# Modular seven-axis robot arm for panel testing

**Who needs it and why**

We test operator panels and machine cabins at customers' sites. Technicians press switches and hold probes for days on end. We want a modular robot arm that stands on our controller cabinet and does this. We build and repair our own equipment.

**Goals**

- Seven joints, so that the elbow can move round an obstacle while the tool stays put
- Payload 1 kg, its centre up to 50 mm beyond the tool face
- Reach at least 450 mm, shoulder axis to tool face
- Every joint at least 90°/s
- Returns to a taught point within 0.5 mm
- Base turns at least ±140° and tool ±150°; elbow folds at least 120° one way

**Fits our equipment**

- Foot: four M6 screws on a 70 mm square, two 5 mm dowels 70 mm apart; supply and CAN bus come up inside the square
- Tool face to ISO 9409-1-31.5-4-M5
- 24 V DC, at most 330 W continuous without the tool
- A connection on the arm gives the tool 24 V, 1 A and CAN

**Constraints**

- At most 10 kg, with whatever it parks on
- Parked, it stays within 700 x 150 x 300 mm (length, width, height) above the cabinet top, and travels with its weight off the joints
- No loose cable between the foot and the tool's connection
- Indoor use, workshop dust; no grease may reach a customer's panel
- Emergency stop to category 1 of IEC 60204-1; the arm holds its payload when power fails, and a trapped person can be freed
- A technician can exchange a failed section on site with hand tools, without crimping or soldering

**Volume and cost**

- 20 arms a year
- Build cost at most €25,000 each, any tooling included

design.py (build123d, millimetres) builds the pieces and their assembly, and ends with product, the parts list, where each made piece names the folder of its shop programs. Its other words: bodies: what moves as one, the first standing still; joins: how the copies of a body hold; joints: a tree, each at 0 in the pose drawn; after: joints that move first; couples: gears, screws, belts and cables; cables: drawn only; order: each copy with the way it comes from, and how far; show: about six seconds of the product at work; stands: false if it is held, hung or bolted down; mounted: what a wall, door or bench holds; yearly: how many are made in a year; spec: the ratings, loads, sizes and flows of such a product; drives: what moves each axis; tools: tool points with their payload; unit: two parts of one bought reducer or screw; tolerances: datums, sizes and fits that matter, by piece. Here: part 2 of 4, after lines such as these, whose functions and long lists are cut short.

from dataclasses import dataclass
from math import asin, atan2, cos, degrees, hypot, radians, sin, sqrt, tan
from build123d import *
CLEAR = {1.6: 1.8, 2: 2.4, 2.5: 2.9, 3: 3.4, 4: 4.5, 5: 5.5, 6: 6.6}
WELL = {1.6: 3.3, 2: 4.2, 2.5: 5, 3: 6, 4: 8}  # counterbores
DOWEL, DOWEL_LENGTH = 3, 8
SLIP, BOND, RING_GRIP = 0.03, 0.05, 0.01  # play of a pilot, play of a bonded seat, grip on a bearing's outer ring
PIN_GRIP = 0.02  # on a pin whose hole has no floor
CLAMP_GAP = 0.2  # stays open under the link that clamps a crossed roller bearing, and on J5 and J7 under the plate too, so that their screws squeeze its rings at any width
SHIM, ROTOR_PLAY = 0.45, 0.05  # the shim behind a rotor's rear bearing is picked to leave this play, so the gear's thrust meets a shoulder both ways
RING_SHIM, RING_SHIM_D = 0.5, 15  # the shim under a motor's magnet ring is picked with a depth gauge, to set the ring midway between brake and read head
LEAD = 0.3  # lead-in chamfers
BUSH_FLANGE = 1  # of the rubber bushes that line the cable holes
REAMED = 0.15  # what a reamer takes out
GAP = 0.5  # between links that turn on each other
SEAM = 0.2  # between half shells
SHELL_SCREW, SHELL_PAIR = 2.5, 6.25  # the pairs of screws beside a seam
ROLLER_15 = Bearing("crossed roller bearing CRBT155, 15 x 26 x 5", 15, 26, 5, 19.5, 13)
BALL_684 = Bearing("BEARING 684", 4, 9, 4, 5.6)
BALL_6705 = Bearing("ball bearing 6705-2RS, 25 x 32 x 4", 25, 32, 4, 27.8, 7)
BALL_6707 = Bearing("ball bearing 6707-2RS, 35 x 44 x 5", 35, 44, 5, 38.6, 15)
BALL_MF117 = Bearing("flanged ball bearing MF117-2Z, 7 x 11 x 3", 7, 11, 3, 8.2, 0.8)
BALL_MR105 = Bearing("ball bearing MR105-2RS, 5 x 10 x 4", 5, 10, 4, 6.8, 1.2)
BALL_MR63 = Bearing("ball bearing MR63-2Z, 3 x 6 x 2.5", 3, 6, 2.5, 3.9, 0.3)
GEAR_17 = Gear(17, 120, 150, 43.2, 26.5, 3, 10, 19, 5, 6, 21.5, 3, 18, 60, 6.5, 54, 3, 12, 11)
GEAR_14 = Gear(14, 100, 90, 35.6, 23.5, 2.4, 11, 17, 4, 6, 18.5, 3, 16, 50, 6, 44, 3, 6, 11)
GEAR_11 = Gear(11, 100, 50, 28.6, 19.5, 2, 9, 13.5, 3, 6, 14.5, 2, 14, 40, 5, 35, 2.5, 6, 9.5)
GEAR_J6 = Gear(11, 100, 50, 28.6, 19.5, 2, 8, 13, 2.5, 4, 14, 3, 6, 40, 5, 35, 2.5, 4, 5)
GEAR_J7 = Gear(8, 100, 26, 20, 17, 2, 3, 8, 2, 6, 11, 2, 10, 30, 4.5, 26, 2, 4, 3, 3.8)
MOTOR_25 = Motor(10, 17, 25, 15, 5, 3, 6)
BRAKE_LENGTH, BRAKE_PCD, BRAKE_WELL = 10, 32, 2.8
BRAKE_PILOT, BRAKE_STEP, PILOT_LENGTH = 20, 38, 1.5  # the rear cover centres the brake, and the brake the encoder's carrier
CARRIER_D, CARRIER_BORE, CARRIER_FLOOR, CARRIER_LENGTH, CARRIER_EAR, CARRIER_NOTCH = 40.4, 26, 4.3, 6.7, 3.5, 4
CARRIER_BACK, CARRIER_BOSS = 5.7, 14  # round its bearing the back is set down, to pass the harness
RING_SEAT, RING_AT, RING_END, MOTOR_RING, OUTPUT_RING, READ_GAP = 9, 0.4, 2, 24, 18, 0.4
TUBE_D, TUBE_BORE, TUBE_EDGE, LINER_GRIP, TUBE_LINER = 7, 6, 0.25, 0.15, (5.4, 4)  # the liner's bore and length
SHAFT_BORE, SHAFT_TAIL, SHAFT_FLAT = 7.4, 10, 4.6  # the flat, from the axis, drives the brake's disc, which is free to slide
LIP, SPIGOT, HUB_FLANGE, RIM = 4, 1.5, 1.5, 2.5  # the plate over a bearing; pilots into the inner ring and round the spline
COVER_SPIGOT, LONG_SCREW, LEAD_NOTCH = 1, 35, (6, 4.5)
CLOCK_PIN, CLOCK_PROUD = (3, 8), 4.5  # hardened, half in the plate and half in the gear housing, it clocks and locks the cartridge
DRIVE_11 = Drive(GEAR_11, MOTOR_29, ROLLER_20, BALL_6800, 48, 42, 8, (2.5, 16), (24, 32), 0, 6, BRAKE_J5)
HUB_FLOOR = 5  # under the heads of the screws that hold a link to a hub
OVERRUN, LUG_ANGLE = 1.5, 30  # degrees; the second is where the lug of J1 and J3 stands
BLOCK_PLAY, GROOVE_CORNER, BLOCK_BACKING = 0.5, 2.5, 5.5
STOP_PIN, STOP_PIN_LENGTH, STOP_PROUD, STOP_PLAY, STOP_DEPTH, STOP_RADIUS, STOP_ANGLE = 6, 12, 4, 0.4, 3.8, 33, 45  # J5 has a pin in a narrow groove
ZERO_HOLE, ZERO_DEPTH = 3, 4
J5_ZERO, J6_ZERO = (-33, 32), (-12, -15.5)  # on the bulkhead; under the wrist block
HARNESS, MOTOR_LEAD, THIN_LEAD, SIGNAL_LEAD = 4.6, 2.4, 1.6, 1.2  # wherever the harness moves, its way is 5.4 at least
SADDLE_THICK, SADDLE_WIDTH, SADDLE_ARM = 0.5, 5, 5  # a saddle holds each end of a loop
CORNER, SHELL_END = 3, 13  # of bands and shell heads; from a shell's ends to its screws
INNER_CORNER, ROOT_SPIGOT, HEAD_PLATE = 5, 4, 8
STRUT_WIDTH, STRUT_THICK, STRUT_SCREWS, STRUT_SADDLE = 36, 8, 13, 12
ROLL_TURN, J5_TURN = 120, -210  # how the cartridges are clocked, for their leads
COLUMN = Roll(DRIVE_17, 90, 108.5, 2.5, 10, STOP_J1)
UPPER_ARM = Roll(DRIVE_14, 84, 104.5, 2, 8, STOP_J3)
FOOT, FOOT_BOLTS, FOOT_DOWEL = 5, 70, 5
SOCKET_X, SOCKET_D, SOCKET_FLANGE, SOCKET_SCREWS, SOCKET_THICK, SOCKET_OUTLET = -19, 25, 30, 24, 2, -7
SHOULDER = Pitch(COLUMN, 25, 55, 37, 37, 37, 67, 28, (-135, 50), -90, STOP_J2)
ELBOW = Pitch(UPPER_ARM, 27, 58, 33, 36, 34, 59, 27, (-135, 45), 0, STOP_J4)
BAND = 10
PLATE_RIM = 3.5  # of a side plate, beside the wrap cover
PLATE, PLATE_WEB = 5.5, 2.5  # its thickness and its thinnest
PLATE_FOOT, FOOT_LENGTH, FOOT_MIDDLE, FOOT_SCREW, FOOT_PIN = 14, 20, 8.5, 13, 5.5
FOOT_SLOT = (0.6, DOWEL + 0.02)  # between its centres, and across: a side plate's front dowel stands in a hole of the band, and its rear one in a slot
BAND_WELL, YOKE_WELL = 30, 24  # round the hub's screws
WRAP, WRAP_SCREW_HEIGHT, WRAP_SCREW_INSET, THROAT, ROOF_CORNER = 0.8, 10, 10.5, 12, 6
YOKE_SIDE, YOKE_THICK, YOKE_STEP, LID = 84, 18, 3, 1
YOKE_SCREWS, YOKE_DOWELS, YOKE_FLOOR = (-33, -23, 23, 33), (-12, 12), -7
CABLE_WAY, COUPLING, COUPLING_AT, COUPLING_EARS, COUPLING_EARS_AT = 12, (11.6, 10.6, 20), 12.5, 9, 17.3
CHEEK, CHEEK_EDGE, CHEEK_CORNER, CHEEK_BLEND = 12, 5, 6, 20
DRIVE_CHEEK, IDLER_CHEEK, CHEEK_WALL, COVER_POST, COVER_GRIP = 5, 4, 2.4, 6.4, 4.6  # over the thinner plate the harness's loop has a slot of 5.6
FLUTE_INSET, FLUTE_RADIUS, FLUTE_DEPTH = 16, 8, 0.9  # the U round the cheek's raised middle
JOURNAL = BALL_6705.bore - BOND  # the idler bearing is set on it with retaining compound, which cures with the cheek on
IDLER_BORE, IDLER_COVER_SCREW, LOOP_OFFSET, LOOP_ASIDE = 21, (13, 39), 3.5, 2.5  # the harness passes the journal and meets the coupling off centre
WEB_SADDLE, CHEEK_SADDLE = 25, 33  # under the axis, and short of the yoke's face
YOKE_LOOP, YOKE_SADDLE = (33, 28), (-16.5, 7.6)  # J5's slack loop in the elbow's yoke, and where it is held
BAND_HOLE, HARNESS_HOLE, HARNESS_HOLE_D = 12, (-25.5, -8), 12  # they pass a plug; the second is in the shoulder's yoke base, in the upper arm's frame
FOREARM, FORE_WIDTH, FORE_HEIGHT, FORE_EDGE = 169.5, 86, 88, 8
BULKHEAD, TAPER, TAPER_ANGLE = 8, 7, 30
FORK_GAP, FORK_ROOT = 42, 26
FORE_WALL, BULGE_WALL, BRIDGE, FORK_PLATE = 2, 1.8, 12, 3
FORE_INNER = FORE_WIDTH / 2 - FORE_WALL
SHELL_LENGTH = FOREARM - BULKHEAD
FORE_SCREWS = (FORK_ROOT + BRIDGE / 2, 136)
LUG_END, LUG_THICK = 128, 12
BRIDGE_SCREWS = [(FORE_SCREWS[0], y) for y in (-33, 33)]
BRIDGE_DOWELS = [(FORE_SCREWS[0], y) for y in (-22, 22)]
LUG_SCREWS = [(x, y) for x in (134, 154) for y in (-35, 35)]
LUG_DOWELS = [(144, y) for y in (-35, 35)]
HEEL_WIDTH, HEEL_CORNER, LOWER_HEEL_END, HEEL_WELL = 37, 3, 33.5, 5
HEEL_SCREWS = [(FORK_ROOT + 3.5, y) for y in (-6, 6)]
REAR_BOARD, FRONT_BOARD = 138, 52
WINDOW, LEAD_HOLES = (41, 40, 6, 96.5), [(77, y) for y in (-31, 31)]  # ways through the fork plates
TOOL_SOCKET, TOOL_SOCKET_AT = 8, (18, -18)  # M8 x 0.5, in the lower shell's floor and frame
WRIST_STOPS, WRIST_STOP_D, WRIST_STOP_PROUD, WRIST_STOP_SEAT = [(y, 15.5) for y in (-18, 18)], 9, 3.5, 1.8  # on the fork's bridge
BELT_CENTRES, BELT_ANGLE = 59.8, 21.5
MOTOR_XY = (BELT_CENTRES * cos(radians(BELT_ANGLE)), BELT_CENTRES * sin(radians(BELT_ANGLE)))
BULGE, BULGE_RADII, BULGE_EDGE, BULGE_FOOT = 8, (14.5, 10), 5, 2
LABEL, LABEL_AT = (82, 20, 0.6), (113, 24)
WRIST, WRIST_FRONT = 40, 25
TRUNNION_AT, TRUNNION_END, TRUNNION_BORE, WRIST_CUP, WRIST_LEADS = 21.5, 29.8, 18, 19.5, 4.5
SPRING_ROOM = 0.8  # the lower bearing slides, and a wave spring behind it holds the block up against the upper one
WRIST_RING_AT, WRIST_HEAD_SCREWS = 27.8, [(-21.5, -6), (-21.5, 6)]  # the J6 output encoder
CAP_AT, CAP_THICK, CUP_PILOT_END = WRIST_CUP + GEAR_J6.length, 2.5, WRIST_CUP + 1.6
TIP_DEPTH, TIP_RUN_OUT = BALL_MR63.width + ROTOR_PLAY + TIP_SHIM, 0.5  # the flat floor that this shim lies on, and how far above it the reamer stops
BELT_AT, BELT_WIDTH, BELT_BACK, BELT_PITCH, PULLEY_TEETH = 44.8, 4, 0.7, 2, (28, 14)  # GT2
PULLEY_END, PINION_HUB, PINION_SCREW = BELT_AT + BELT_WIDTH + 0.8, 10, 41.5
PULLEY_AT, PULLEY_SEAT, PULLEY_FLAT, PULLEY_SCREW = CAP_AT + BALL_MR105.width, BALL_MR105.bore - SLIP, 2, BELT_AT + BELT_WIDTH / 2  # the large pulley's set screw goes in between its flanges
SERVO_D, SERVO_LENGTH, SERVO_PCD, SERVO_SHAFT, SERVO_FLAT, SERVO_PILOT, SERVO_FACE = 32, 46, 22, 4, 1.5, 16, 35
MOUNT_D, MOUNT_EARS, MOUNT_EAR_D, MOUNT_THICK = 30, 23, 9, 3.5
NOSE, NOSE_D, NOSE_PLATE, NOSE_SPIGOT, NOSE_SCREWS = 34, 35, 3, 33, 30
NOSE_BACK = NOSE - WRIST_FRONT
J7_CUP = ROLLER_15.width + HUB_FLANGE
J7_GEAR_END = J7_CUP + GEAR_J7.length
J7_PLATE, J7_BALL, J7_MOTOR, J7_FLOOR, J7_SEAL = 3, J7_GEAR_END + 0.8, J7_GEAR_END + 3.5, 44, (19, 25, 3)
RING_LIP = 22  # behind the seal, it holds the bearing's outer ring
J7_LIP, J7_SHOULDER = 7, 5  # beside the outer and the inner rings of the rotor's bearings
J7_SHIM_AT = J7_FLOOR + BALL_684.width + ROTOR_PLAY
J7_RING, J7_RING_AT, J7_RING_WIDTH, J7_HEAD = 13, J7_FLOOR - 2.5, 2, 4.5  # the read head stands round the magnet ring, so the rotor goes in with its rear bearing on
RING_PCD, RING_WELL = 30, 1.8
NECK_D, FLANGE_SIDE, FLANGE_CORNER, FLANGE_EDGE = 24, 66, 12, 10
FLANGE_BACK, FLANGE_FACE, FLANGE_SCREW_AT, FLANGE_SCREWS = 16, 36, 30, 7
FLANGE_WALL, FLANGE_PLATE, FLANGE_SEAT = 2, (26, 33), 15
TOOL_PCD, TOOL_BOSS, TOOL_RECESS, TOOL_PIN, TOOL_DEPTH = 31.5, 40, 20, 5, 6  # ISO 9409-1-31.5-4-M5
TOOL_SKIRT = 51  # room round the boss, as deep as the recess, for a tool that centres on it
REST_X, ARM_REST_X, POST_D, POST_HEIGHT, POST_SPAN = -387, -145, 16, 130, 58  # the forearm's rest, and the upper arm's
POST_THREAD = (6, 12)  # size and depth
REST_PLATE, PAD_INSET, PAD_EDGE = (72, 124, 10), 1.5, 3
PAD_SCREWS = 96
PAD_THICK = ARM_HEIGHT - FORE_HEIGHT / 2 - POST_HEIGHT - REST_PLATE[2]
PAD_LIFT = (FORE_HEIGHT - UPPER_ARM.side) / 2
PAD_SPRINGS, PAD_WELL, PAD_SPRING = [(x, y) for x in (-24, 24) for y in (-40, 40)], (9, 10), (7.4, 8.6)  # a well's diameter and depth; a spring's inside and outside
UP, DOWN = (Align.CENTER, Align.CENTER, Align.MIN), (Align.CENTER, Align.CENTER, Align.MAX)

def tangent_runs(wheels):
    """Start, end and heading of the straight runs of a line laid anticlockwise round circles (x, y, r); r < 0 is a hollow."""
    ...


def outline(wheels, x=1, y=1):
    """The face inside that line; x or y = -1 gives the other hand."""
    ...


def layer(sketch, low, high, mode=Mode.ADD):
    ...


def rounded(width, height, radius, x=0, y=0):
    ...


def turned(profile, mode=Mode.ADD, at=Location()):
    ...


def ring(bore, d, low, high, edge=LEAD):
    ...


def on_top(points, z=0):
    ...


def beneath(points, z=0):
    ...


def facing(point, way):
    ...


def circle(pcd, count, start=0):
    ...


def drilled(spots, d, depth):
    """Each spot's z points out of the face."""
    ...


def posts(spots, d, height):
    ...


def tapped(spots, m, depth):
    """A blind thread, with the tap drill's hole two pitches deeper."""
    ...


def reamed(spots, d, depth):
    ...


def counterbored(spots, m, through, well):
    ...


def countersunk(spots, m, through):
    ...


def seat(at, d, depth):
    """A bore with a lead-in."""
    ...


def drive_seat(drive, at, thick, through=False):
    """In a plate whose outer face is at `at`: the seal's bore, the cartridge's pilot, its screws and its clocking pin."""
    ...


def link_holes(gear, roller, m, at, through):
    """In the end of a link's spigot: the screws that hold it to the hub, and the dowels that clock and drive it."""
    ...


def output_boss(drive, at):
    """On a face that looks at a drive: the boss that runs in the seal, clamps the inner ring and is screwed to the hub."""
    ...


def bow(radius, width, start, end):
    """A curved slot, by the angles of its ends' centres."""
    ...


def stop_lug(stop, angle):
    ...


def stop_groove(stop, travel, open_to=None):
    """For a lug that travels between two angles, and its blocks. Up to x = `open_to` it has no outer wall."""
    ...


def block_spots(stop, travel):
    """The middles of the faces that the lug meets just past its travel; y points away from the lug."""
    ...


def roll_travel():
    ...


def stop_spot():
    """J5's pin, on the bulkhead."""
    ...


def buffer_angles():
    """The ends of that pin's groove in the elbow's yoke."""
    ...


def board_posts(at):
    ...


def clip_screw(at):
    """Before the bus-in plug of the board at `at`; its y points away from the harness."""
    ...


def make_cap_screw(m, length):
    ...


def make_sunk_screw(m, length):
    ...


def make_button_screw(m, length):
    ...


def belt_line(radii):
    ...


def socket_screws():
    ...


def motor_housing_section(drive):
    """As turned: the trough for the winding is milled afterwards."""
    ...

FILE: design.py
def make_motor_housing(drive):
    gear, end = drive.gear, drive.cover_at + COVER_SPIGOT
    with BuildPart() as housing:
        turned(motor_housing_section(drive))
        if drive.tuck:
            with BuildSketch(Plane.XY.offset(drive.ball_at + drive.ball.width)):
                Circle(drive.motor.d / 2 - 0.6)
                Circle(drive.ball.d / 2 + 1.5, mode=Mode.SUBTRACT)
            extrude(amount=-drive.tuck, mode=Mode.SUBTRACT)
        layer(rounded(14, LEAD_NOTCH[0], 0, drive.waist / 2 - 3), end - LEAD_NOTCH[1], end, Mode.SUBTRACT)  # way out for the motor's leads
        drilled(on_top(gear.spline_points, end), CLEAR[gear.screw], end - drive.gear_end)
    return housing.part


def rear_cover_section(drive):
    ball, face, front, end = drive.ball, drive.cover_at + COVER_SPIGOT, drive.cover_at - drive.tuck, drive.back + PILOT_LENGTH
    boss = [(ball.d + 3, front, LEAD), (ball.d + 3, drive.cover_at)] if drive.tuck else []
    return [(ball.sliding_seat, front, LEAD), *boss, (drive.motor.d, drive.cover_at, LEAD), (drive.motor.d, face), (drive.waist, face), (drive.waist, drive.back, LEAD), (BRAKE_PILOT - SLIP, drive.back), (BRAKE_PILOT - SLIP, end, LEAD),
            (ball.split + 2.5, end), (ball.split + 2.5, front + ball.width), (ball.sliding_seat, front + ball.width)]


def make_rear_cover(drive):
    gear = drive.gear
    with BuildPart() as cover:
        turned(rear_cover_section(drive))
        spots = on_top(gear.spline_points, drive.back)
        drilled(spots, CLEAR[gear.screw], drive.cover)
        if drive.back > drive.screw_seat:
            drilled(spots, WELL[gear.screw], drive.back - drive.screw_seat)
        drilled(on_top(circle(BRAKE_PCD, 3), drive.back), 2, drive.cover)
    return cover.part


def carrier_section():
    ball, skirt = BALL_MF117, BRAKE_STEP + SLIP
    return [(skirt, -PILOT_LENGTH, LEAD), (CARRIER_D, -PILOT_LENGTH), (CARRIER_D, CARRIER_BACK, LEAD), (CARRIER_BOSS, CARRIER_BACK), (CARRIER_BOSS, CARRIER_LENGTH, LEAD),
            (ball.seat, CARRIER_LENGTH), (ball.seat, CARRIER_FLOOR, LEAD), (CARRIER_BORE, CARRIER_FLOOR), (CARRIER_BORE, 0, LEAD), (skirt, 0)]


def make_encoder_carrier():
    """It holds the read head and the wire tube's rear bearing on one centre, so that the harness's pull cannot shift the output ring."""
    with BuildPart() as carrier:
        turned(carrier_section())
        counterbored(on_top(circle(BRAKE_PCD, 3, 60), CARRIER_BACK), 2, CARRIER_BACK, CARRIER_BACK - CARRIER_EAR)
        layer(rounded(10, CARRIER_NOTCH, 0, BRAKE_PCD / 2), -PILOT_LENGTH, CARRIER_FLOOR, Mode.SUBTRACT)  # way out for the lead
    return carrier.part


def hub_section(gear, roller, bore):
    cup_at = roller.width + HUB_FLANGE
    end = cup_at + gear.boss - 0.4
    return [(bore, SPIGOT + CLAMP_GAP), (roller.bore, SPIGOT + CLAMP_GAP, LEAD), (roller.bore, roller.width), (roller.split - 1, roller.width), (roller.split - 1, cup_at), (gear.pilot - SLIP, cup_at), (gear.pilot - SLIP, end, LEAD), (bore, end, LEAD) if bore else (0, end)]


def hub_holes(gear, roller, link_screw):
    cup_at = roller.width + HUB_FLANGE
    for points, d in ((gear.cup_points, gear.cup_screw), (gear.link_points, link_screw), (gear.pin_points, gear.pin_seat)):
        drilled(on_top(points, cup_at), d, cup_at - SPIGOT)


def make_output_hub(drive):
    with BuildPart() as hub:
        turned(hub_section(drive.gear, drive.roller, TUBE_D + BOND))
        hub_holes(drive.gear, drive.roller, drive.hub_screw[0])
    return hub.part


def rotor_shaft_section(drive):
    gear, motor, ball = drive.gear, drive.motor, drive.ball
    wave_end, collar, rotor_at, rear = drive.cup_at + gear.wave_end, drive.ball_at + ball.width, drive.motor_at + motor.turns - 0.5, drive.rear_ball_at
    front, ring_at, end = drive.shaft_at, drive.encoder_at + RING_AT - RING_SHIM, drive.encoder_at + RING_END
    tail = [(ball.bore, drive.back + 0.5, 0.2), (SHAFT_TAIL, drive.back + 0.5)] if ball.bore > SHAFT_TAIL else []
    return [(SHAFT_BORE, front), (gear.wave_seat, front, LEAD), (gear.wave_seat, wave_end), (ball.bore, wave_end), (ball.bore, collar), (motor.bore + 0.8, collar), (motor.bore + 0.8, rotor_at), (motor.seat, rotor_at),
            (motor.seat, rear, LEAD), (ball.bore, rear), *tail, (SHAFT_TAIL, ring_at, 0.2), (RING_SEAT, ring_at), (RING_SEAT, end, 0.2), (SHAFT_BORE, end)]


def make_rotor_shaft(drive):
    with BuildPart() as shaft:
        turned(rotor_shaft_section(drive))
        layer(rounded(2, SHAFT_TAIL, 0, SHAFT_FLAT + 1), drive.back + 0.5, drive.end, Mode.SUBTRACT)
    return shaft.part


def make_wire_tube(drive):
    """Bonded into the hub, and ground for the output encoder's ring and the bearing at its far end."""
    front = SPIGOT + CLAMP_GAP
    with BuildPart() as tube:
        turned([(TUBE_BORE, front, TUBE_EDGE), (TUBE_D, front), (TUBE_D, drive.end), (TUBE_BORE, drive.end, TUBE_EDGE)])
    return tube.part


# ================================================================ roll modules
def root_spigot(roll, at):
    """Locates the shells, and carries the struts and the driver board."""
    layer(rounded(2 * roll.inner - 0.1, 2 * roll.inner - 0.1, INNER_CORNER + 0.5), 0, ROOT_SPIGOT)
    board_posts(at * Pos(roll.board_x, 0, ROOT_SPIGOT))
    reamed([at * s for s in on_top(roll.strut_dowels, ROOT_SPIGOT)], DOWEL, DOWEL_LENGTH / 2)


def foot_dowels():
    return [(0, -FOOT_BOLTS / 2), (0, FOOT_BOLTS / 2)]


def make_foot_plate():
    """In the column's frame."""
    thick = FOOT + ROOT_SPIGOT
    with BuildPart() as foot:
        layer(rounded(COLUMN.side, COLUMN.side, COLUMN.root_radius), -FOOT, 0)
        root_spigot(COLUMN, Location())
        counterbored(beneath(COLUMN.strut_screws, -FOOT), 3, thick, 3.5)
        drilled(beneath([(x * FOOT_BOLTS / 2, y * FOOT_BOLTS / 2) for x in (-1, 1) for y in (-1, 1)], -FOOT), 6, thick)
        drilled(beneath(foot_dowels(), -FOOT), FOOT_DOWEL, thick)
        drilled(beneath([(SOCKET_X, 0)], -FOOT), SOCKET_D, thick)
        tapped([Pos(SOCKET_X, 0) * s for s in on_top(socket_screws(), ROOT_SPIGOT)], 2.5, 5)
    return foot.part


def make_strut(roll):
    """x runs along the link from its root end, and z = 0 is the face toward the shell"""
    length = roll.strut_length
    with BuildPart() as strut:
        layer(rounded(length, STRUT_WIDTH, 0, length / 2), -STRUT_THICK, 0)
        layer(rounded(length - 33, STRUT_WIDTH - 16, 6, length / 2 + 4.5), -STRUT_THICK, 0, Mode.SUBTRACT)
        tapped(beneath([(STRUT_SADDLE + SADDLE_ARM, 0)], -STRUT_THICK), 2, 5.2)
        drilled(on_top([(z - ROOT_SPIGOT, s * SHELL_PAIR) for z in roll.shell_screws for s in (-1, 1)]), SHELL_SCREW, STRUT_THICK)
        tapped([facing((x, s * STRUT_SCREWS, -STRUT_THICK / 2), (way, 0, 0)) for x, way in ((0, -1), (length, 1)) for s in (-1, 1)], 3, 8.5)
        reamed([facing((x, 0, -STRUT_THICK / 2), (way, 0, 0)) for x, way in ((0, -1), (length, 1))], DOWEL, DOWEL_LENGTH / 2 + 0.5)
    return strut.part


def make_head_plate(roll):
    """z = 0 is its outer face"""
    with BuildPart() as plate:
        layer(rounded(2 * roll.inner - 0.1, 2 * roll.inner - 0.1, INNER_CORNER + 0.5), -HEAD_PLATE, 0)
        drive_seat(roll.drive, Rot(0, 0, ROLL_TURN), HEAD_PLATE)
        counterbored(on_top(roll.strut_screws), 3, HEAD_PLATE, 3.5)
        reamed(beneath(roll.strut_dowels, -HEAD_PLATE), DOWEL, DOWEL_LENGTH / 2)
        layer(stop_lug(roll.stop, LUG_ANGLE), 0, roll.stop.block[2])
        drilled(on_top([roll.zero_point]), ZERO_HOLE, HEAD_PLATE)
        drilled(on_top([(s * (roll.side / 2 - FOOT_SCREW), FOOT_MIDDLE - roll.side / 2) for s in (-1, 1)]), WELL[4], HEAD_PLATE)  # they pass the screws of the drive plate above
    return plate.part


def shell_spots(roll):
    return [facing((s * roll.side / 2, SHELL_PAIR, z), (s, 0, 0)) for s in (-1, 1) for z in roll.shell_screws]


def make_roll_shell(roll):
    """The half on +y. Its corners grow rounder toward the root."""
    with BuildPart() as shell:
        with BuildSketch():
            RectangleRounded(roll.side, roll.side, roll.root_radius)
        with BuildSketch(Plane.XY.offset(roll.length)):
            RectangleRounded(roll.side, roll.side, CORNER)
        loft(ruled=True)
        layer(rounded(2 * roll.inner, 2 * roll.inner, INNER_CORNER), 0, roll.length, Mode.SUBTRACT)
        split(bisect_by=Plane.ZX.offset(SEAM / 2))
        countersunk(shell_spots(roll), SHELL_SCREW, roll.wall)
    return shell.part


# ================================================================ pitch modules
def foot_points(pitch, along):
    return [(x, s * (pitch.half - FOOT_MIDDLE)) for s in (-1, 1) for x in along]


def make_band(pitch):
    """The pitch module's base: it turns on the roll module below."""
    stop = pitch.below.stop
    with BuildPart() as band:
        layer(rounded(pitch.side, pitch.side, CORNER), -BAND, 0)
        drilled([Location()], BAND_WELL, BAND - HUB_FLOOR)
        output_boss(pitch.drive, Pos(0, 0, -BAND) * Rot(180, 0, 0))
        drilled([Location()], BAND_HOLE, BAND + GAP + LIP + SPIGOT)
        layer(stop_groove(stop, roll_travel()), -BAND, stop.block[2] - BAND, Mode.SUBTRACT)
        reamed(beneath([pitch.below.zero_point], -BAND), ZERO_HOLE, ZERO_DEPTH)
        counterbored(beneath(foot_points(pitch, pitch.foot_screws), -BAND), 4, BAND, 5)
        reamed(on_top(foot_points(pitch, pitch.foot_dowels[:1])), DOWEL, DOWEL_LENGTH / 2 + 0.5)
        with BuildSketch():
            with Locations(*foot_points(pitch, pitch.foot_dowels[1:])):
                SlotCenterToCenter(*FOOT_SLOT)
        extrude(amount=-DOWEL_LENGTH / 2 - 0.5, mode=Mode.SUBTRACT)
        board_posts(Pos(pitch.board_x, 0))
        drilled([clip_screw(Pos(pitch.board_x, 0))], 2, BAND)
    return band.part


def body_wheels(pitch, inset=0):
    """Side view of the housing: back wall, roof, drum, throat and front wall."""
    across = pitch.half + THROAT - pitch.ahead
    throat = pitch.height - sqrt((pitch.drum + THROAT) ** 2 + 1.5 ** 2 - across ** 2)
    return [(pitch.half - inset, 0, 0), (pitch.half - ROOF_CORNER, pitch.back_wall, ROOF_CORNER - inset), (-pitch.ahead, pitch.height, pitch.drum - inset), (-pitch.half - THROAT, throat, -THROAT - inset), (inset - pitch.half, 0, 0)]


def foot_pins(pitch):
    return [facing((x, 0, -FOOT_MIDDLE), (0, -1, 0)) for x in pitch.foot_dowels]


def side_plate(pitch, hand):
    """y is up, and z = 0 the outer face. The wrap cover lies on the ledge behind the rim."""
    ends = pitch.half - WRAP
    with BuildPart() as plate:
        layer(outline(body_wheels(pitch), x=hand), -PLATE_RIM, 0)
        fillet([e for e in plate.edges().group_by(Axis.Z)[-1] if e.center().Y > 1], CORNER)
        layer(outline(body_wheels(pitch, WRAP), x=hand), -PLATE, -PLATE_RIM)
        for s in (-1, 1):
            layer(rounded(FOOT_LENGTH - WRAP, PLATE_FOOT, 0, s * (ends + pitch.half - FOOT_LENGTH) / 2, PLATE_FOOT / 2), -PLATE_FOOT, -PLATE)
        tapped([facing((x, 0, -FOOT_MIDDLE), (0, -1, 0)) for x in pitch.foot_screws], 4, 8.5)
        reamed(foot_pins(pitch), DOWEL, DOWEL_LENGTH / 2)
        tapped([facing((s * ends, WRAP_SCREW_HEIGHT, -WRAP_SCREW_INSET), (s, 0, 0)) for s in (-1, 1)], 2.5, 6)
    return plate.part


def make_drive_plate(pitch):
    """With the stop's lug under the axis."""
    axis = Pos(-pitch.ahead, pitch.height)
    with BuildPart() as plate:
        add(side_plate(pitch, 1))
        drive_seat(pitch.drive, axis, PLATE)
        layer(axis * stop_lug(pitch.stop, 270), 0, GAP + pitch.stop.block[2])
        drilled([pitch.plate_zero], ZERO_HOLE, PLATE)
    return plate.part


def web_saddle(pitch):
    """On the inside of an idler plate."""
    return Pos(pitch.ahead - LOOP_OFFSET - SADDLE_ARM, pitch.height - WEB_SADDLE, -PLATE_WEB) * Rot(180, 0, 0) * Rot(0, 0, 90)


def cheek_saddle(pitch):
    return Pos(pitch.reach - CHEEK_SADDLE, pitch.offset + LOOP_ASIDE + SADDLE_ARM, IDLER_CHEEK)


def make_idler_plate(pitch):
    """The harness leaves through its hollow journal."""
    axis, end = Pos(pitch.ahead, pitch.height), GAP + BALL_6705.width
    with BuildPart() as plate:
        add(side_plate(pitch, -1))
        layer(outline([(-pitch.ahead, pitch.height, 19), (15 - pitch.half, 26, 9), (pitch.half - 17, 28, 11)], x=-1), -PLATE, -PLATE_WEB, Mode.SUBTRACT)
        turned([(0, 0), (BALL_6705.split - 0.8, 0), (BALL_6705.split - 0.8, GAP), (JOURNAL, GAP), (JOURNAL, end, LEAD), (0, end)], at=axis)
        seat(axis * Pos(0, 0, end), IDLER_BORE + 1, BUSH_FLANGE)
        drilled([axis * Pos(0, 0, end)], IDLER_BORE, end + PLATE_WEB)
        drilled([web_saddle(pitch)], 2, PLATE_WEB)
    return plate.part


def wrap_width(pitch):
    return pitch.side - 2 * PLATE_RIM - 0.4


def wrap_spots(pitch):
    return [facing((s * pitch.half, WRAP_SCREW_HEIGHT, z * (pitch.half - WRAP_SCREW_INSET)), (s, 0, 0)) for s in (-1, 1) for z in (-1, 1)]


def make_wrap_cover(pitch):
    """One strip round drum and roof, sprung over the ledges. y is up and z the axis."""
    half = wrap_width(pitch) / 2
    with BuildPart() as cover:
        layer(outline(body_wheels(pitch)), -half, half)
        layer(outline(body_wheels(pitch, WRAP)), -half, half, Mode.SUBTRACT)
        split(bisect_by=Plane.ZX.offset(SEAM))
        drilled(wrap_spots(pitch), CLEAR[2.5], WRAP)
    return cover.part


def cheek_wheels(pitch, inset=0):
    """x runs along the next link and y across it, from the axis."""
    low, high, end = pitch.offset - YOKE_SIDE / 2, pitch.offset + YOKE_SIDE / 2, pitch.reach - CHEEK_CORNER
    return [(end, low + CHEEK_CORNER, CHEEK_CORNER - inset), (end, high - CHEEK_CORNER, CHEEK_CORNER - inset), (pitch.reach - 22, high - CHEEK_BLEND, CHEEK_BLEND - inset),
            (0, 0, pitch.cheek - inset), (pitch.reach - 17, low - CHEEK_BLEND, -CHEEK_BLEND - inset)]


def yoke_points(pitch, across, hand):
    return [(pitch.reach - YOKE_THICK / 2, hand * (pitch.offset + v)) for v in across]


def cover_points(pitch, hand):
    return pitch.idler_cover_screws if hand > 0 else [(x, -y) for x, y in pitch.cover_screws]


def cheek_thick(hand):
    return IDLER_CHEEK if hand > 0 else DRIVE_CHEEK


def cheek_plate(pitch, hand):
    """z = 0 is the inner face."""
    thick = cheek_thick(hand)
    with BuildPart() as plate:
        layer(outline(cheek_wheels(pitch, CHEEK_WALL + 0.1), y=hand), 0, thick)
        drilled(beneath(yoke_points(pitch, YOKE_SCREWS, hand)), CLEAR[4], thick)
        drilled(beneath(yoke_points(pitch, YOKE_DOWELS, hand)), DOWEL, thick)
        drilled(beneath(cover_points(pitch, hand)), 2, thick)
    return plate.part


def make_drive_cheek(pitch):
    """The stop's lug runs in the notch round its end, and a pad backs each block to its full height."""
    width, length, height = pitch.stop.block
    with BuildPart() as plate:
        add(cheek_plate(pitch, -1))
        output_boss(pitch.drive, Rot(180, 0, 0))
        layer(stop_groove(pitch.stop, pitch.lug_travel, pitch.cheek - CHEEK_WALL), 0, DRIVE_CHEEK, Mode.SUBTRACT)
        for spot in block_spots(pitch.stop, pitch.lug_travel):
            extrude(spot * rounded(width, BLOCK_BACKING, 1, 0, length + BLOCK_BACKING / 2), height / 2, both=True)
        drilled([pitch.cheek_zero * Rot(180, 0, 0)], ZERO_HOLE, DRIVE_CHEEK)
    return plate.part


def make_idler_cheek(pitch):
    """Its bearing floats in a plain bore: the crossed roller bearing alone locates the yoke along the axis."""
    with BuildPart() as plate:
        add(cheek_plate(pitch, 1))
        seat(Rot(180, 0, 0), BALL_6705.sliding_seat, IDLER_CHEEK)
        layer(rounded(CABLE_WAY, CABLE_WAY, 2.5, pitch.reach - COUPLING_AT, pitch.offset), 0, IDLER_CHEEK, Mode.SUBTRACT)
        drilled([cheek_saddle(pitch)], 2, IDLER_CHEEK)
    return plate.part


def flute_path(pitch, hand):
    """The U on a cheek: its two legs' ends, and the apex of the bend between them."""
    upper, lower = tangent_runs(cheek_wheels(pitch, FLUTE_INSET))[2:4]
    return [(x, hand * y) for x, y in (upper[0], upper[1], (FLUTE_INSET - pitch.cheek, 0), lower[0], lower[1])]


def make_cheek_cover(pitch, hand):
    """z = 0 is the rim, level with the cheek plate's inner face."""
    path = [(x, y, CHEEK + FLUTE_RADIUS - FLUTE_DEPTH) for x, y in flute_path(pitch, hand)]
    with BuildPart() as cover:
        layer(outline(cheek_wheels(pitch), y=hand), 0, CHEEK)
        fillet(cover.edges().group_by(Axis.Z)[-1], CHEEK_EDGE)
        layer(outline(cheek_wheels(pitch, CHEEK_WALL), y=hand), 0, CHEEK - CHEEK_WALL, Mode.SUBTRACT)
        posts(on_top(cover_points(pitch, hand), cheek_thick(hand)), COVER_POST, CHEEK - CHEEK_WALL - cheek_thick(hand))
        with BuildLine() as flute:
            Line(path[0], path[1])
            ThreePointArc(*path[1:4])
            Line(path[3], path[4])
        with BuildSketch(Plane(path[0], z_dir=Vector(path[1]) - Vector(path[0]), x_dir=(0, 0, 1))):
            Circle(FLUTE_RADIUS)
        sweep(path=flute.wire(), mode=Mode.SUBTRACT)
        with Locations(facing(path[0], Vector(path[0]) - Vector(path[1])), facing(path[4], Vector(path[4]) - Vector(path[3]))):
            Sphere(FLUTE_RADIUS, arc_size1=0, align=UP, mode=Mode.SUBTRACT)
        counterbored(on_top(cover_points(pitch, hand), CHEEK), 2, CHEEK, CHEEK - cheek_thick(hand) - COVER_GRIP)
    return cover.part


def yoke_base(pitch):
    """z = 0 is the end face, toward the next link; y is the axis. The harness's coupling lies in the notch on +y."""
    width = pitch.side + 2 * GAP
    with BuildPart() as base:
        layer(rounded(YOKE_SIDE, width, CORNER), -BAND, 0)
        layer(rounded(YOKE_SIDE - 2 * YOKE_STEP, width, 0), -YOKE_THICK, -BAND)
        layer(rounded(72, 62, 6), -YOKE_THICK, YOKE_FLOOR, Mode.SUBTRACT)
        layer(rounded(CABLE_WAY, width / 2, 0, 0, width / 4), -YOKE_THICK, YOKE_FLOOR, Mode.SUBTRACT)
        tapped(beneath(pitch.coupling_screws, YOKE_FLOOR), 2, 4.6)
        tapped([facing((x, s * width / 2, -YOKE_THICK / 2), (0, s, 0)) for x in YOKE_SCREWS for s in (-1, 1)], 4, 8.1)
        reamed([facing((x, s * width / 2, -YOKE_THICK / 2), (0, s, 0)) for x in YOKE_DOWELS for s in (-1, 1)], DOWEL, DOWEL_LENGTH - IDLER_CHEEK + 0.5)
        tapped(beneath(pitch.lid_screws, -YOKE_THICK), 2.5, 5.6)
    return base.part


def make_shoulder_yoke():
    """The upper arm's struts and shells stand on it, a quarter turn round."""
    arm = Rot(0, 0, 90)
    with BuildPart() as base:
        add(yoke_base(SHOULDER))
        layer(rounded(72, 55, 6, 0, -3.5), YOKE_FLOOR, -0.5, Mode.SUBTRACT)
        root_spigot(UPPER_ARM, arm)
        counterbored([arm * s for s in beneath(UPPER_ARM.strut_screws, -YOKE_THICK)], 3, YOKE_THICK + ROOT_SPIGOT, YOKE_THICK - 1.5)
        drilled([arm * Pos(*HARNESS_HOLE, ROOT_SPIGOT)], HARNESS_HOLE_D, ROOT_SPIGOT + 0.5)
    return base.part


def yoke_saddle():
    """On a pad in the elbow's yoke, level with the coupling."""
    return Pos(YOKE_SADDLE[0], YOKE_SADDLE[1] + SADDLE_ARM, HARNESS / 2 - COUPLING_AT) * Rot(0, 180, 0)


def make_elbow_yoke():
    """The forearm turns on it."""
    with BuildPart() as base:
        add(yoke_base(ELBOW))
        drilled(beneath([(0, 0)], YOKE_FLOOR), YOKE_WELL, -YOKE_FLOOR - HUB_FLOOR)
        output_boss(DRIVE_11, Rot(0, 0, 90))
        drilled([Pos(0, 0, GAP + LIP + SPIGOT)], TUBE_D, YOKE_THICK)
        layer(bow(STOP_RADIUS, STOP_PIN + STOP_PLAY, *buffer_angles()), -STOP_DEPTH, 0, Mode.SUBTRACT)
        reamed(on_top([(J5_ZERO[0], -J5_ZERO[1])]), ZERO_HOLE, ZERO_DEPTH)
        layer(rounded(SADDLE_WIDTH + 1, 2 * SADDLE_ARM + 1, 1, YOKE_SADDLE[0], YOKE_SADDLE[1] + SADDLE_ARM / 2), HARNESS / 2 - COUPLING_AT, YOKE_FLOOR)
        tapped([yoke_saddle()], 2, 5.2)
    return base.part


def make_yoke_lid(pitch):
    with BuildPart() as lid:
        layer(rounded(YOKE_SIDE - 2 * YOKE_STEP - 0.4, pitch.side + 0.4, 1), 0, LID)
        drilled(beneath(pitch.lid_screws), CLEAR[2.5], LID)
    return lid.part


# ================================================================ forearm
def fore_outline(radius, end):
    return outline([(end, -radius, 0), (end, radius, 0), (0, 0, radius)])


def fore_shell_spots():
    return [facing((x, s * FORE_WIDTH / 2, SHELL_PAIR), (0, s, 0)) for x in FORE_SCREWS for s in (-1, 1)]


def fore_shell():
    """z = 0 is the seam, and z runs outward."""
    top, ceiling = FORE_HEIGHT / 2, FORE_HEIGHT / 2 - FORE_WALL
    with BuildPart() as room:
        layer(fore_outline(FORE_INNER, FOREARM), 0, ceiling)
        fillet([e for e in room.edges().group_by(Axis.Z)[-1] if e.center().X < SHELL_LENGTH], INNER_CORNER)
    with BuildPart() as shell:
        layer(fore_outline(FORE_WIDTH / 2, SHELL_LENGTH), SEAM / 2, top)
        fillet([e for e in shell.edges().group_by(Axis.Z)[-1] if e.center().X < SHELL_LENGTH - 1], FORE_EDGE)
        add(room.part, mode=Mode.SUBTRACT)
        layer(rounded(100, 100, 0, FORK_ROOT - 50), 0, FORK_GAP / 2, Mode.SUBTRACT)
        countersunk(fore_shell_spots(), SHELL_SCREW, FORE_WALL)
    return shell.part


def make_lower_shell():
    with BuildPart() as shell:
        add(fore_shell())
        drilled(on_top([TOOL_SOCKET_AT], FORE_HEIGHT / 2), TOOL_SOCKET + 0.2, FORE_WALL)
    return shell.part


def make_upper_shell():
    """With the slanted bulge over the wrist's belt."""
    top = FORE_HEIGHT / 2
    with BuildPart() as shell:
        add(fore_shell())
        layer(belt_line(BULGE_RADII), top, top + BULGE)
        fillet(shell.edges().group_by(Axis.Z)[-1], BULGE_EDGE)
        fillet(shell.faces().filter_by(Plane.XY).group_by(Axis.Z)[-2][0].inner_wires()[0].edges(), BULGE_FOOT)
        layer(belt_line([r - 3.3 for r in BULGE_RADII]), top - FORE_WALL, top + BULGE - BULGE_WALL, Mode.SUBTRACT)
    return shell.part


def make_rating_plate():
    with BuildPart() as plate:
        layer(rounded(*LABEL[:2], 1), 0, LABEL[2])
    return plate.part


def make_bulkhead():
    """The forearm's tapered end: z = 0 is the face toward the elbow, x the width and y the height."""
    inset, lug = TAPER * tan(radians(TAPER_ANGLE)), FOREARM - LUG_END
    with BuildPart() as bulkhead:
        with BuildSketch(Plane.XY.offset(-TAPER)):
            RectangleRounded(FORE_WIDTH, FORE_HEIGHT, FORE_EDGE)
        with BuildSketch():
            RectangleRounded(FORE_WIDTH - 2 * inset, FORE_HEIGHT - 2 * inset, FORE_EDGE - inset)
        loft(ruled=True)
        layer(rounded(FORE_WIDTH, FORE_HEIGHT, FORE_EDGE), -BULKHEAD, -TAPER)
        for s in (-1, 1):
            layer(rounded(LUG_THICK, FORK_GAP, 0, s * (FORE_INNER - LUG_THICK / 2)), -lug, -BULKHEAD)
        drive_seat(DRIVE_11, Rot(0, 0, J5_TURN), BULKHEAD, through=True)  # the pin's hole is reamed from this side, as the lugs are in the way
        drilled([stop_spot()], STOP_PIN - PIN_GRIP, BULKHEAD)
        drilled(on_top([J5_ZERO]), ZERO_HOLE, BULKHEAD)
        reamed([facing((y, s * FORK_GAP / 2, x - FOREARM), (0, s, 0)) for x, y in LUG_DOWELS for s in (-1, 1)], DOWEL, DOWEL_LENGTH - FORK_PLATE + 0.3)
        tapped([facing((y, s * FORK_GAP / 2, x - FOREARM), (0, s, 0)) for x, y in LUG_SCREWS for s in (-1, 1)], 3, 8)
        tapped([facing((s * FORE_INNER, v * SHELL_PAIR, FORE_SCREWS[1] - FOREARM), (s, 0, 0)) for s in (-1, 1) for v in (-1, 1)], SHELL_SCREW, 7)
    return bulkhead.part

def make_fork_bridge():
    """The wall at the fork's root, whose two buffers stop the wrist block: z = 0 is the face that shows, x the width and y the height."""
    with BuildPart() as bridge:
        layer(rounded(2 * FORE_INNER, FORK_GAP, 0), 0, BRIDGE)
        for s in (-1, 1):
            layer(rounded(16, 26, 6, s * 20), 2.5, BRIDGE, Mode.SUBTRACT)
        posts(beneath(WRIST_STOPS), WRIST_STOP_D, WRIST_STOP_PROUD)
        drilled(beneath(WRIST_STOPS, -WRIST_STOP_PROUD), STOP_PIN + BOND * 2, WRIST_STOP_SEAT)
        tapped([facing((y, s * FORK_GAP / 2, x - FORK_ROOT), (0, s, 0)) for x, y in BRIDGE_SCREWS + HEEL_SCREWS for s in (-1, 1)], 3, 8)
        reamed([facing((y, s * FORK_GAP / 2, BRIDGE / 2), (0, s, 0)) for _, y in BRIDGE_DOWELS for s in (-1, 1)], DOWEL, DOWEL_LENGTH - FORK_PLATE + 0.3)
        tapped([facing((s * FORE_INNER, v * SHELL_PAIR, BRIDGE / 2), (s, 0, 0)) for s in (-1, 1) for v in (-1, 1)], SHELL_SCREW, 7)
    return bridge.part


def fork_plate():
    """z = 0 is the face toward the wrist block. The window passes the harness and clears the J5 cartridge."""
    with BuildPart() as plate:
        layer(fore_outline(FORE_INNER - 0.1, SHELL_LENGTH - 0.2), 0, FORK_PLATE)
        layer(rounded(*WINDOW), 0, FORK_PLATE, Mode.SUBTRACT)
        layer(rounded(70, 28, 0, 135), 0, FORK_PLATE, Mode.SUBTRACT)
        drilled(beneath(BRIDGE_SCREWS + LUG_SCREWS), CLEAR[3], FORK_PLATE)
        drilled(beneath(BRIDGE_DOWELS + LUG_DOWELS), DOWEL, FORK_PLATE)
        board_posts(Pos(REAR_BOARD, 0, FORK_PLATE))
    return plate.part


def mount_frame():
    return Pos(*MOTOR_XY) * Rot(0, 0, BELT_ANGLE)


def mount_ears():
    return [(-MOUNT_EARS, 0), (MOUNT_EARS, 0)]


def heel(d, end):
    """A fork plate's boss, drawn out as far as `end`."""
    return outline([(0, 0, d / 2), *((end - HEEL_CORNER, s * (HEEL_WIDTH / 2 - HEEL_CORNER), HEEL_CORNER) for s in (-1, 1))])


def make_upper_fork():
    """The J6 motor's mount lies on its heel and on a post."""
    gear, ball, face = GEAR_J6, BALL_6707, FORK_GAP / 2
    spline, ledge, top = WRIST_CUP + gear.spline_at - face, TRUNNION_AT + ball.width - face, SERVO_FACE - face
    with BuildPart() as plate:
        add(fork_plate())
        layer(heel(ball.d + 5, FORK_ROOT + BRIDGE), FORK_PLATE, top)
        posts([Pos(0, 0, top)], ball.d + 5, spline + RIM - 0.5 - top)
        posts([mount_frame() * Pos(MOUNT_EARS, 0)], MOUNT_EAR_D, top)
        counterbored(on_top(HEEL_SCREWS, top), 3, top, HEEL_WELL)
        seat(Rot(180, 0, 0), ball.seat, ledge)
        drilled([Rot(180, 0, 0)], ball.split + 2.5, ledge + 0.5)
        drilled([Rot(180, 0, 0)], gear.room, spline)
        seat(Pos(0, 0, spline + RIM - 0.5), gear.spline_d, RIM - 0.5)
        drilled(on_top(gear.spline_points, spline), gear.screw, spline)
        drilled(beneath([MOTOR_XY]), SERVO_D + 2.5, FORK_PLATE)
        drilled([clip_screw(Pos(REAR_BOARD, 0, FORK_PLATE))], 2, FORK_PLATE)
        tapped([mount_frame() * s for s in on_top(mount_ears(), top)], 2, 5.2)
    return plate.part


def make_lower_fork():
    ball, top = BALL_6705, WRIST_RING_AT - 0.5 - FORK_GAP / 2
    with BuildPart() as plate:
        add(fork_plate())
        layer(heel(52, LOWER_HEEL_END), FORK_PLATE, top)
        drilled(beneath(HEEL_SCREWS), CLEAR[3], top)
        drilled(beneath([(J6_ZERO[0], -J6_ZERO[1])]), ZERO_HOLE, top)
        seat(Rot(180, 0, 0), ball.sliding_seat, TRUNNION_AT + ball.width + SPRING_ROOM - FORK_GAP / 2)
        drilled([Rot(180, 0, 0)], ball.split + 1.2, top)
        tapped(on_top(WRIST_HEAD_SCREWS, top), 2, 3.5)
        board_posts(Pos(FRONT_BOARD, 0, FORK_PLATE))
        drilled(beneath(LEAD_HOLES), HARNESS_HOLE_D, FORK_PLATE)
    return plate.part


def gear_cap_section():
    """In the forearm's heights."""
    ball, d, top = BALL_MR105, GEAR_J6.spline_d, CAP_AT + CAP_THICK
    ledge = CAP_AT + ball.width
    return [(d, CAP_AT - 2, LEAD), (d + 4, CAP_AT - 2, LEAD), (d + 4, top, LEAD), (ball.d + 3, top), (ball.d + 3, ledge + 0.7, LEAD), (ball.split + 1.2, ledge + 0.7), (ball.split + 1.2, ledge), (ball.seat, ledge), (ball.seat, CAP_AT, LEAD), (d, CAP_AT)]


def make_gear_cap():
    """It holds J6's spline and the upper bearing of its input shaft"""
    with BuildPart() as cap:
        turned(gear_cap_section())
        countersunk(on_top(GEAR_J6.spline_points, CAP_AT + CAP_THICK), GEAR_J6.screw, CAP_THICK)
    return cap.part


def input_shaft_section():
    gear, ball, stem = GEAR_J6, BALL_MR63, 4
    collar, tip = WRIST_CUP + gear.wave_end, CUP_PILOT_END - ball.width
    return [(0, tip), (ball.bore, tip, LEAD), (ball.bore, CUP_PILOT_END), (stem, CUP_PILOT_END, 0.2), (stem, collar - gear.wave_width), (gear.wave_seat, collar - gear.wave_width, LEAD), (gear.wave_seat, collar),
            (6.5, collar), (6.5, CAP_AT), (BALL_MR105.bore, CAP_AT), (BALL_MR105.bore, PULLEY_AT), (PULLEY_SEAT, PULLEY_AT), (PULLEY_SEAT, PULLEY_END, LEAD), (0, PULLEY_END)]


def make_input_shaft():
    """From J6's pulley through its wave generator to a second bearing in the wrist block, so that the gear is spared the belt's pull"""
    with BuildPart() as shaft:
        turned(input_shaft_section())
        layer(rounded(2, PULLEY_SEAT, 0, PULLEY_FLAT + 1), BELT_AT - 0.5, PULLEY_END, Mode.SUBTRACT)
    return shaft.part


def make_motor_mount():
    """x runs along the belt, and the slots in the ears tension it"""
    with BuildPart() as mount:
        layer(outline([(-MOUNT_EARS, 0, MOUNT_EAR_D / 2), (0, 0, MOUNT_D / 2), (MOUNT_EARS, 0, MOUNT_EAR_D / 2), (0, 0, MOUNT_D / 2)]), 0, MOUNT_THICK)
        drilled([Pos(0, 0, MOUNT_THICK)], SERVO_PILOT, MOUNT_THICK)
        drilled(on_top(circle(SERVO_PCD, 3, 60), MOUNT_THICK), CLEAR[2.5], MOUNT_THICK)
        with BuildSketch():
            with Locations(*mount_ears()):
                SlotCenterToCenter(2, CLEAR[2])
        extrude(amount=MOUNT_THICK, mode=Mode.SUBTRACT)
    return mount.part


# ================================================================ wrist
def nose_screws():
    return [(x * NOSE_SCREWS / 2, y * NOSE_SCREWS / 2) for x in (-1, 1) for y in (-1, 1)]


def j7_frame():
    return Plane((-NOSE, 0, 0), x_dir=(0, 0, 1), z_dir=(1, 0, 0)).location


def wrist_bores():
    """Diameter and end of the J7 motor's bores: round the stator, round the read head, and behind the rear bearing."""
    return [(MOTOR_25.d + BOND, J7_MOTOR + MOTOR_25.turns + MOTOR_25.stack), (MOTOR_25.d - 1.4, J7_FLOOR), (J7_LIP, J7_SHIM_AT + SHIM + 0.6)]


def make_wrist_block():
    """It swings between the fork plates, and houses the J7 motor."""
    half, upper, lower = WRIST / 2, BALL_6707, BALL_6705
    top, front = TRUNNION_AT + upper.width - 0.2, j7_frame() * Pos(0, 0, NOSE_BACK) * Rot(180, 0, 0)
    with BuildPart() as block:
        layer(outline([(-WRIST_FRONT, half, 0), (-WRIST_FRONT, -half, 0), (0, 0, half)]), -half, half)
        turned([(0, half), (upper.split - 1, half), (upper.split - 1, TRUNNION_AT), (upper.bore, TRUNNION_AT), (upper.bore, top, LEAD), (0, top)])
        turned([(0, -half), (lower.split - 0.8, -half), (lower.split - 0.8, -TRUNNION_AT), (lower.bore, -TRUNNION_AT), (lower.bore, -TRUNNION_END, LEAD), (0, -TRUNNION_END)])
        drilled([Pos(0, 0, top)], GEAR_J6.cup_d + 1.2, top - WRIST_CUP)
        turned([(0, WRIST_CUP), (GEAR_J6.pilot - SLIP, WRIST_CUP), (GEAR_J6.pilot - SLIP, CUP_PILOT_END, LEAD), (0, CUP_PILOT_END)])
        seat(Pos(0, 0, CUP_PILOT_END), BALL_MR63.sliding_seat, TIP_DEPTH - TIP_RUN_OUT)
        drilled([Pos(0, 0, CUP_PILOT_END)], BALL_MR63.d - REAMED, TIP_DEPTH)
        tapped(on_top(GEAR_J6.cup_points, WRIST_CUP), GEAR_J6.cup_screw, 4.6)
        reamed([Rot(0, 0, 90) * s for s in on_top(GEAR_J6.pin_points, WRIST_CUP)], GEAR_J6.pin_seat, GEAR_J6.pin_length - GEAR_J6.boss)
        seat(front, NOSE_SPIGOT, J7_GEAR_END + J7_PLATE + 0.3 - NOSE_BACK)
        for d, end in wrist_bores():
            drilled([front], d, end - NOSE_BACK)
        seat(front * Pos(0, 0, NOSE_BACK - J7_FLOOR), BALL_684.sliding_seat, J7_SHIM_AT + SHIM - J7_FLOOR)
        tapped([front * s for s in on_top(nose_screws())], 2.5, 6)
        seat(Pos(0, 0, -TRUNNION_END) * Rot(180, 0, 0), TRUNNION_BORE, TRUNNION_END - half + 2)
        drilled(beneath([(WRIST_LEADS, 0)], 2 - half), TUBE_D, 9)  # way out for the J7 leads
        reamed(beneath([J6_ZERO], -half), ZERO_HOLE, ZERO_DEPTH)
    return block.part


def make_wrist_nose():
    """J7's gear housing, in J7's frame."""
    gear, roller = GEAR_J7, ROLLER_15
    spline = J7_CUP + gear.spline_at
    with BuildPart() as nose:
        layer(rounded(WRIST, WRIST, 2), NOSE_BACK - NOSE_PLATE, NOSE_BACK)
        turned([(0, CLAMP_GAP), (NOSE_D, CLAMP_GAP, LEAD), (NOSE_D, NOSE_BACK), (NOSE_SPIGOT - SLIP, NOSE_BACK), (NOSE_SPIGOT - SLIP, spline + 2, LEAD), (0, spline + 2)])
        seat(Pos(0, 0, CLAMP_GAP) * Rot(180, 0, 0), roller.seat, roller.width - CLAMP_GAP)
        drilled([Rot(180, 0, 0)], gear.room - 0.2, spline)
        seat(Pos(0, 0, spline + 2), gear.spline_d, 2)
        tapped(beneath(circle(RING_PCD, 4, 45), CLAMP_GAP), 1.6, 4.3)
        tapped(on_top(gear.spline_points, spline), gear.screw, 5)
        countersunk(beneath(nose_screws(), NOSE_BACK - NOSE_PLATE), 2.5, NOSE_PLATE)
    return nose.part


def bearing_ring_section():
    _, d, width = J7_SEAL
    return [(d, -LIP, LEAD), (NOSE_D, -LIP, LEAD), (NOSE_D, 0, LEAD), (RING_LIP, 0, LEAD), (RING_LIP, width - LIP), (d, width - LIP)]


def make_bearing_ring():
    """The bright ring that holds J7's bearing and seal."""
    with BuildPart() as cap:
        turned(bearing_ring_section())
        counterbored(beneath(circle(RING_PCD, 4, 45), -LIP), 1.6, LIP, RING_WELL)
    return cap.part


def motor_plate_section():
    ball, d, back = BALL_684, GEAR_J7.spline_d, J7_GEAR_END + J7_PLATE
    end = J7_BALL + ball.width
    return [(d, J7_GEAR_END - 2, LEAD), (NOSE_SPIGOT - 0.2, J7_GEAR_END - 2), (NOSE_SPIGOT - 0.2, back, LEAD), (ball.d + 4, back), (ball.d + 4, end), (ball.seat, end, LEAD), (ball.seat, J7_BALL), (J7_LIP, J7_BALL), (J7_LIP, J7_GEAR_END), (d, J7_GEAR_END)]


def make_motor_plate():
    """It holds J7's spline and front bearing"""
    with BuildPart() as plate:
        turned(motor_plate_section())
        countersunk(on_top(GEAR_J7.spline_points, J7_GEAR_END + J7_PLATE), GEAR_J7.screw, J7_PLATE)
    return plate.part


def wrist_shaft_section():
    gear, ball, motor = GEAR_J7, BALL_684, MOTOR_25
    wave_end, rotor_at, end = J7_CUP + gear.wave_end, J7_MOTOR + motor.turns - 0.5, J7_FLOOR + ball.width
    return [(0, wave_end - gear.wave_width), (gear.wave_seat, wave_end - gear.wave_width, LEAD), (gear.wave_seat, wave_end), (ball.bore, wave_end, 0.2), (ball.bore, J7_BALL + ball.width), (J7_SHOULDER, J7_BALL + ball.width),
            (J7_SHOULDER, rotor_at - 0.8), (motor.bore + 1, rotor_at - 0.8), (motor.bore + 1, rotor_at), (motor.seat, rotor_at), (motor.seat, J7_RING_AT, 0.2),
            (J7_SHOULDER, J7_RING_AT), (J7_SHOULDER, J7_FLOOR), (ball.bore, J7_FLOOR), (ball.bore, end, LEAD), (0, end)]


def make_wrist_shaft():
    """J7's rotor shaft"""
    with BuildPart() as shaft:
        turned(wrist_shaft_section())
    return shaft.part


def make_wrist_hub():
    """J7's output hub"""
    with BuildPart() as hub:
        turned(hub_section(GEAR_J7, ROLLER_15, 0))
        hub_holes(GEAR_J7, ROLLER_15, 2)
    return hub.part


def flange_spots(half):
    return [facing((s * half, y * FLANGE_SCREWS, FLANGE_SCREW_AT), (s, 0, 0)) for s in (-1, 1) for y in (-1, 1)]


def make_tool_flange():
    """x points up, to the pin hole. Its shoulder covers the face of the bearing's inner ring, and the seal runs on it."""
    side, face = FLANGE_SIDE - 2 * FLANGE_WALL - 0.1, Pos(0, 0, FLANGE_FACE)
    with BuildPart() as flange:
        turned([(0, -SPIGOT), (ROLLER_15.bore - SLIP, -SPIGOT, LEAD), (ROLLER_15.bore - SLIP, 0), (J7_SEAL[0], 0, LEAD), (J7_SEAL[0], LIP + GAP), (NECK_D, LIP + GAP, LEAD), (NECK_D, FLANGE_PLATE[0]),
                (TOOL_BOSS, FLANGE_PLATE[0]), (TOOL_BOSS, FLANGE_FACE, LEAD), (0, FLANGE_FACE)])
        layer(rounded(side, side, FLANGE_CORNER - FLANGE_WALL), *FLANGE_PLATE)
        drilled(on_top(circle(58, 4, 45), FLANGE_PLATE[1]), 14, FLANGE_PLATE[1] - FLANGE_PLATE[0])
        seat(face, TOOL_RECESS, TOOL_DEPTH)
        drilled([face], 16, FLANGE_FACE - FLANGE_SEAT)
        turned(ring(TOOL_BOSS, TOOL_SKIRT, FLANGE_FACE - TOOL_DEPTH, FLANGE_PLATE[1] + 1, 0), Mode.SUBTRACT)
        link_holes(GEAR_J7, ROLLER_15, 2, Pos(0, 0, -SPIGOT) * Rot(180, 0, 0), FLANGE_SEAT + SPIGOT)
        drilled(on_top(circle(TOOL_PCD, 4, 45), FLANGE_FACE), 5, FLANGE_FACE - FLANGE_PLATE[0])
        reamed([face * Pos(TOOL_PCD / 2, 0)], TOOL_PIN, TOOL_DEPTH)
        tapped(flange_spots(side / 2), 2, 4.6)
    return flange.part


def make_flange_cover():
    """The half on +y; the seam runs between the pairs of screws."""
    inner, rim = FLANGE_SIDE - 2 * FLANGE_WALL, FLANGE_FACE - 1
    with BuildPart() as cover:
        layer(rounded(FLANGE_SIDE, FLANGE_SIDE, FLANGE_CORNER), FLANGE_BACK, rim)
        fillet(cover.edges().group_by(Axis.Z)[0], FLANGE_EDGE)
        layer(rounded(inner, inner, FLANGE_CORNER - FLANGE_WALL), FLANGE_PLATE[0], rim, Mode.SUBTRACT)
        layer(rounded(inner - 9, inner - 9, 7), FLANGE_BACK + 2.5, rim, Mode.SUBTRACT)
        drilled([Pos(0, 0, rim)], NECK_D + 0.3, rim - FLANGE_BACK)
        split(bisect_by=Plane.ZX.offset(SEAM / 2))
        countersunk(flange_spots(FLANGE_SIDE / 2)[1::2], 2, FLANGE_WALL)
    return cover.part


# ================================================================ rest
def pair(span):
    return [(0, -span / 2), (0, span / 2)]


def make_rest_post():
    with BuildPart() as post:
        turned([(0, 0), (POST_D, 0, LEAD), (POST_D, POST_HEIGHT, LEAD), (0, POST_HEIGHT)])
        tapped([Rot(180, 0, 0), Pos(0, 0, POST_HEIGHT)], *POST_THREAD)
    return post.part


def make_rest_plate():
    with BuildPart() as plate:
        layer(rounded(*REST_PLATE[:2], 2), 0, REST_PLATE[2])
        countersunk(on_top(pair(POST_SPAN), REST_PLATE[2]), 6, REST_PLATE[2])
        counterbored(beneath(pair(PAD_SCREWS)), 4, REST_PLATE[2], 6)
    return plate.part


def make_rest_pad():
    with BuildPart() as pad:
        layer(rounded(REST_PLATE[0] - 2 * PAD_INSET, REST_PLATE[1] - 2 * PAD_INSET, 4), 0, PAD_THICK)
        fillet(pad.edges().group_by(Axis.Z)[-1], PAD_EDGE)
        tapped(beneath(pair(PAD_SCREWS)), 4, 9)
        drilled(beneath(PAD_SPRINGS), *PAD_WELL)  # they stay empty under the forearm
    return pad.part


def make_pad_spring():
    """As pressed by the parked arm."""
    with BuildPart() as spring:
        turned(ring(*PAD_SPRING, 0, PAD_WELL[1] + PAD_LIFT, 0))
    return spring.part


# ================================================================ where each copy stands, what holds it, and the order of assembly
SCREW_KINDS = {"Cap": ("ISO4762", make_cap_screw), "Sunk": ("ISO10642", make_sunk_screw), "Button": ("ISO7380", make_button_screw)}
FLIP = Rot(180, 0, 0)
GEARS = {"17": GEAR_17, "14": GEAR_14, "11": GEAR_11, "J6": GEAR_J6, "8": GEAR_J7}
PINS = {"Dowel": (DOWEL, DOWEL_LENGTH), "Stop pin": (STOP_PIN, STOP_PIN_LENGTH), "Clocking pin": CLOCK_PIN, "Tool pin": (TOOL_PIN, 10), **{"Drive pin " + tag: (gear.pin, gear.pin_length) for tag, gear in GEARS.items()}}
places, bodies, joins, order, screw_sizes, units, boards = {}, {"base": []}, [], [], {}, {}, {}


def point(frame, *xyz):
    return [round(v, 3) for v in (frame * Pos(*xyz)).position]


def heading(frame, *xyz):
    return [round(v, 5) + 0 for v in ((frame * Pos(*xyz)).position - frame.position).normalized()]


def put(piece, body, at):
    places.setdefault(piece, []).append(at)
    name = f"{piece}-{len(places[piece])}"
    bodies.setdefault(body, []).append(name)
    return name


def step(names, frame=None, way=(0, 0, 1), travel=130):
    names = [names] if isinstance(names, str) else list(names)
    return {"put": names} if frame is None else {"put": names, "from": heading(frame, *way), "travel": travel}


def group(name, *steps):
    order.append({"group": name, "steps": list(steps)})
    return "@" + name


def join(how, piece, *others):
    joins.extend([other, piece, how] for other in others)


def screws(kind, m, length, body, frame, spots):
    """One step of like screws, which all go in along their own axes."""
    piece = f"{kind} screw M{m}x{length}"
    screw_sizes[piece] = (kind, m, length)
    return step([put(piece, body, frame * s) for s in spots], frame * spots[0], travel=length + 45)


def dowels(body, frame, spots, proud, host, piece="Dowel", how="press"):
    names = [put(piece, body, frame * s * Pos(0, 0, proud - PINS[piece][1])) for s in spots]
    join(how, host, *names)
    return step(names, frame * spots[0], travel=30)


def drive_pins(gear, roller, body, out, hub):
    """Into the hub before the cup, which they clock; they end flush with its bottom."""
    return dowels(body, out, on_top(gear.pin_points, roller.width + HUB_FLANGE), gear.boss, hub, f"Drive pin {gear.size}", "glue")


def buffers(piece, body, spots, host, side):
    """Bonded in from that side."""
    names = [put(piece, body, s) for s in spots]
    join("glue", host, *names)
    return step(names, side, travel=30)


def bearing(piece, at, inner_body, shaft, outer_body, housing=None, how="press"):
    """With no housing named, the outer ring slides in its seat."""
    inner, outer = put(piece + " inner ring", inner_body, at), put(piece + " outer ring", outer_body, at)
    join(how, shaft, inner)  # press seats are drawn at the ring's size: k5, or a j5 push fit where a shaft enters a ring already fitted
    if housing:
        join("press", housing, outer)
    return inner, outer


def bush(piece, body, at, host, travel=40):
    name = put(piece, body, at)
    join("press", host, name)
    return step(name, at, travel=travel)
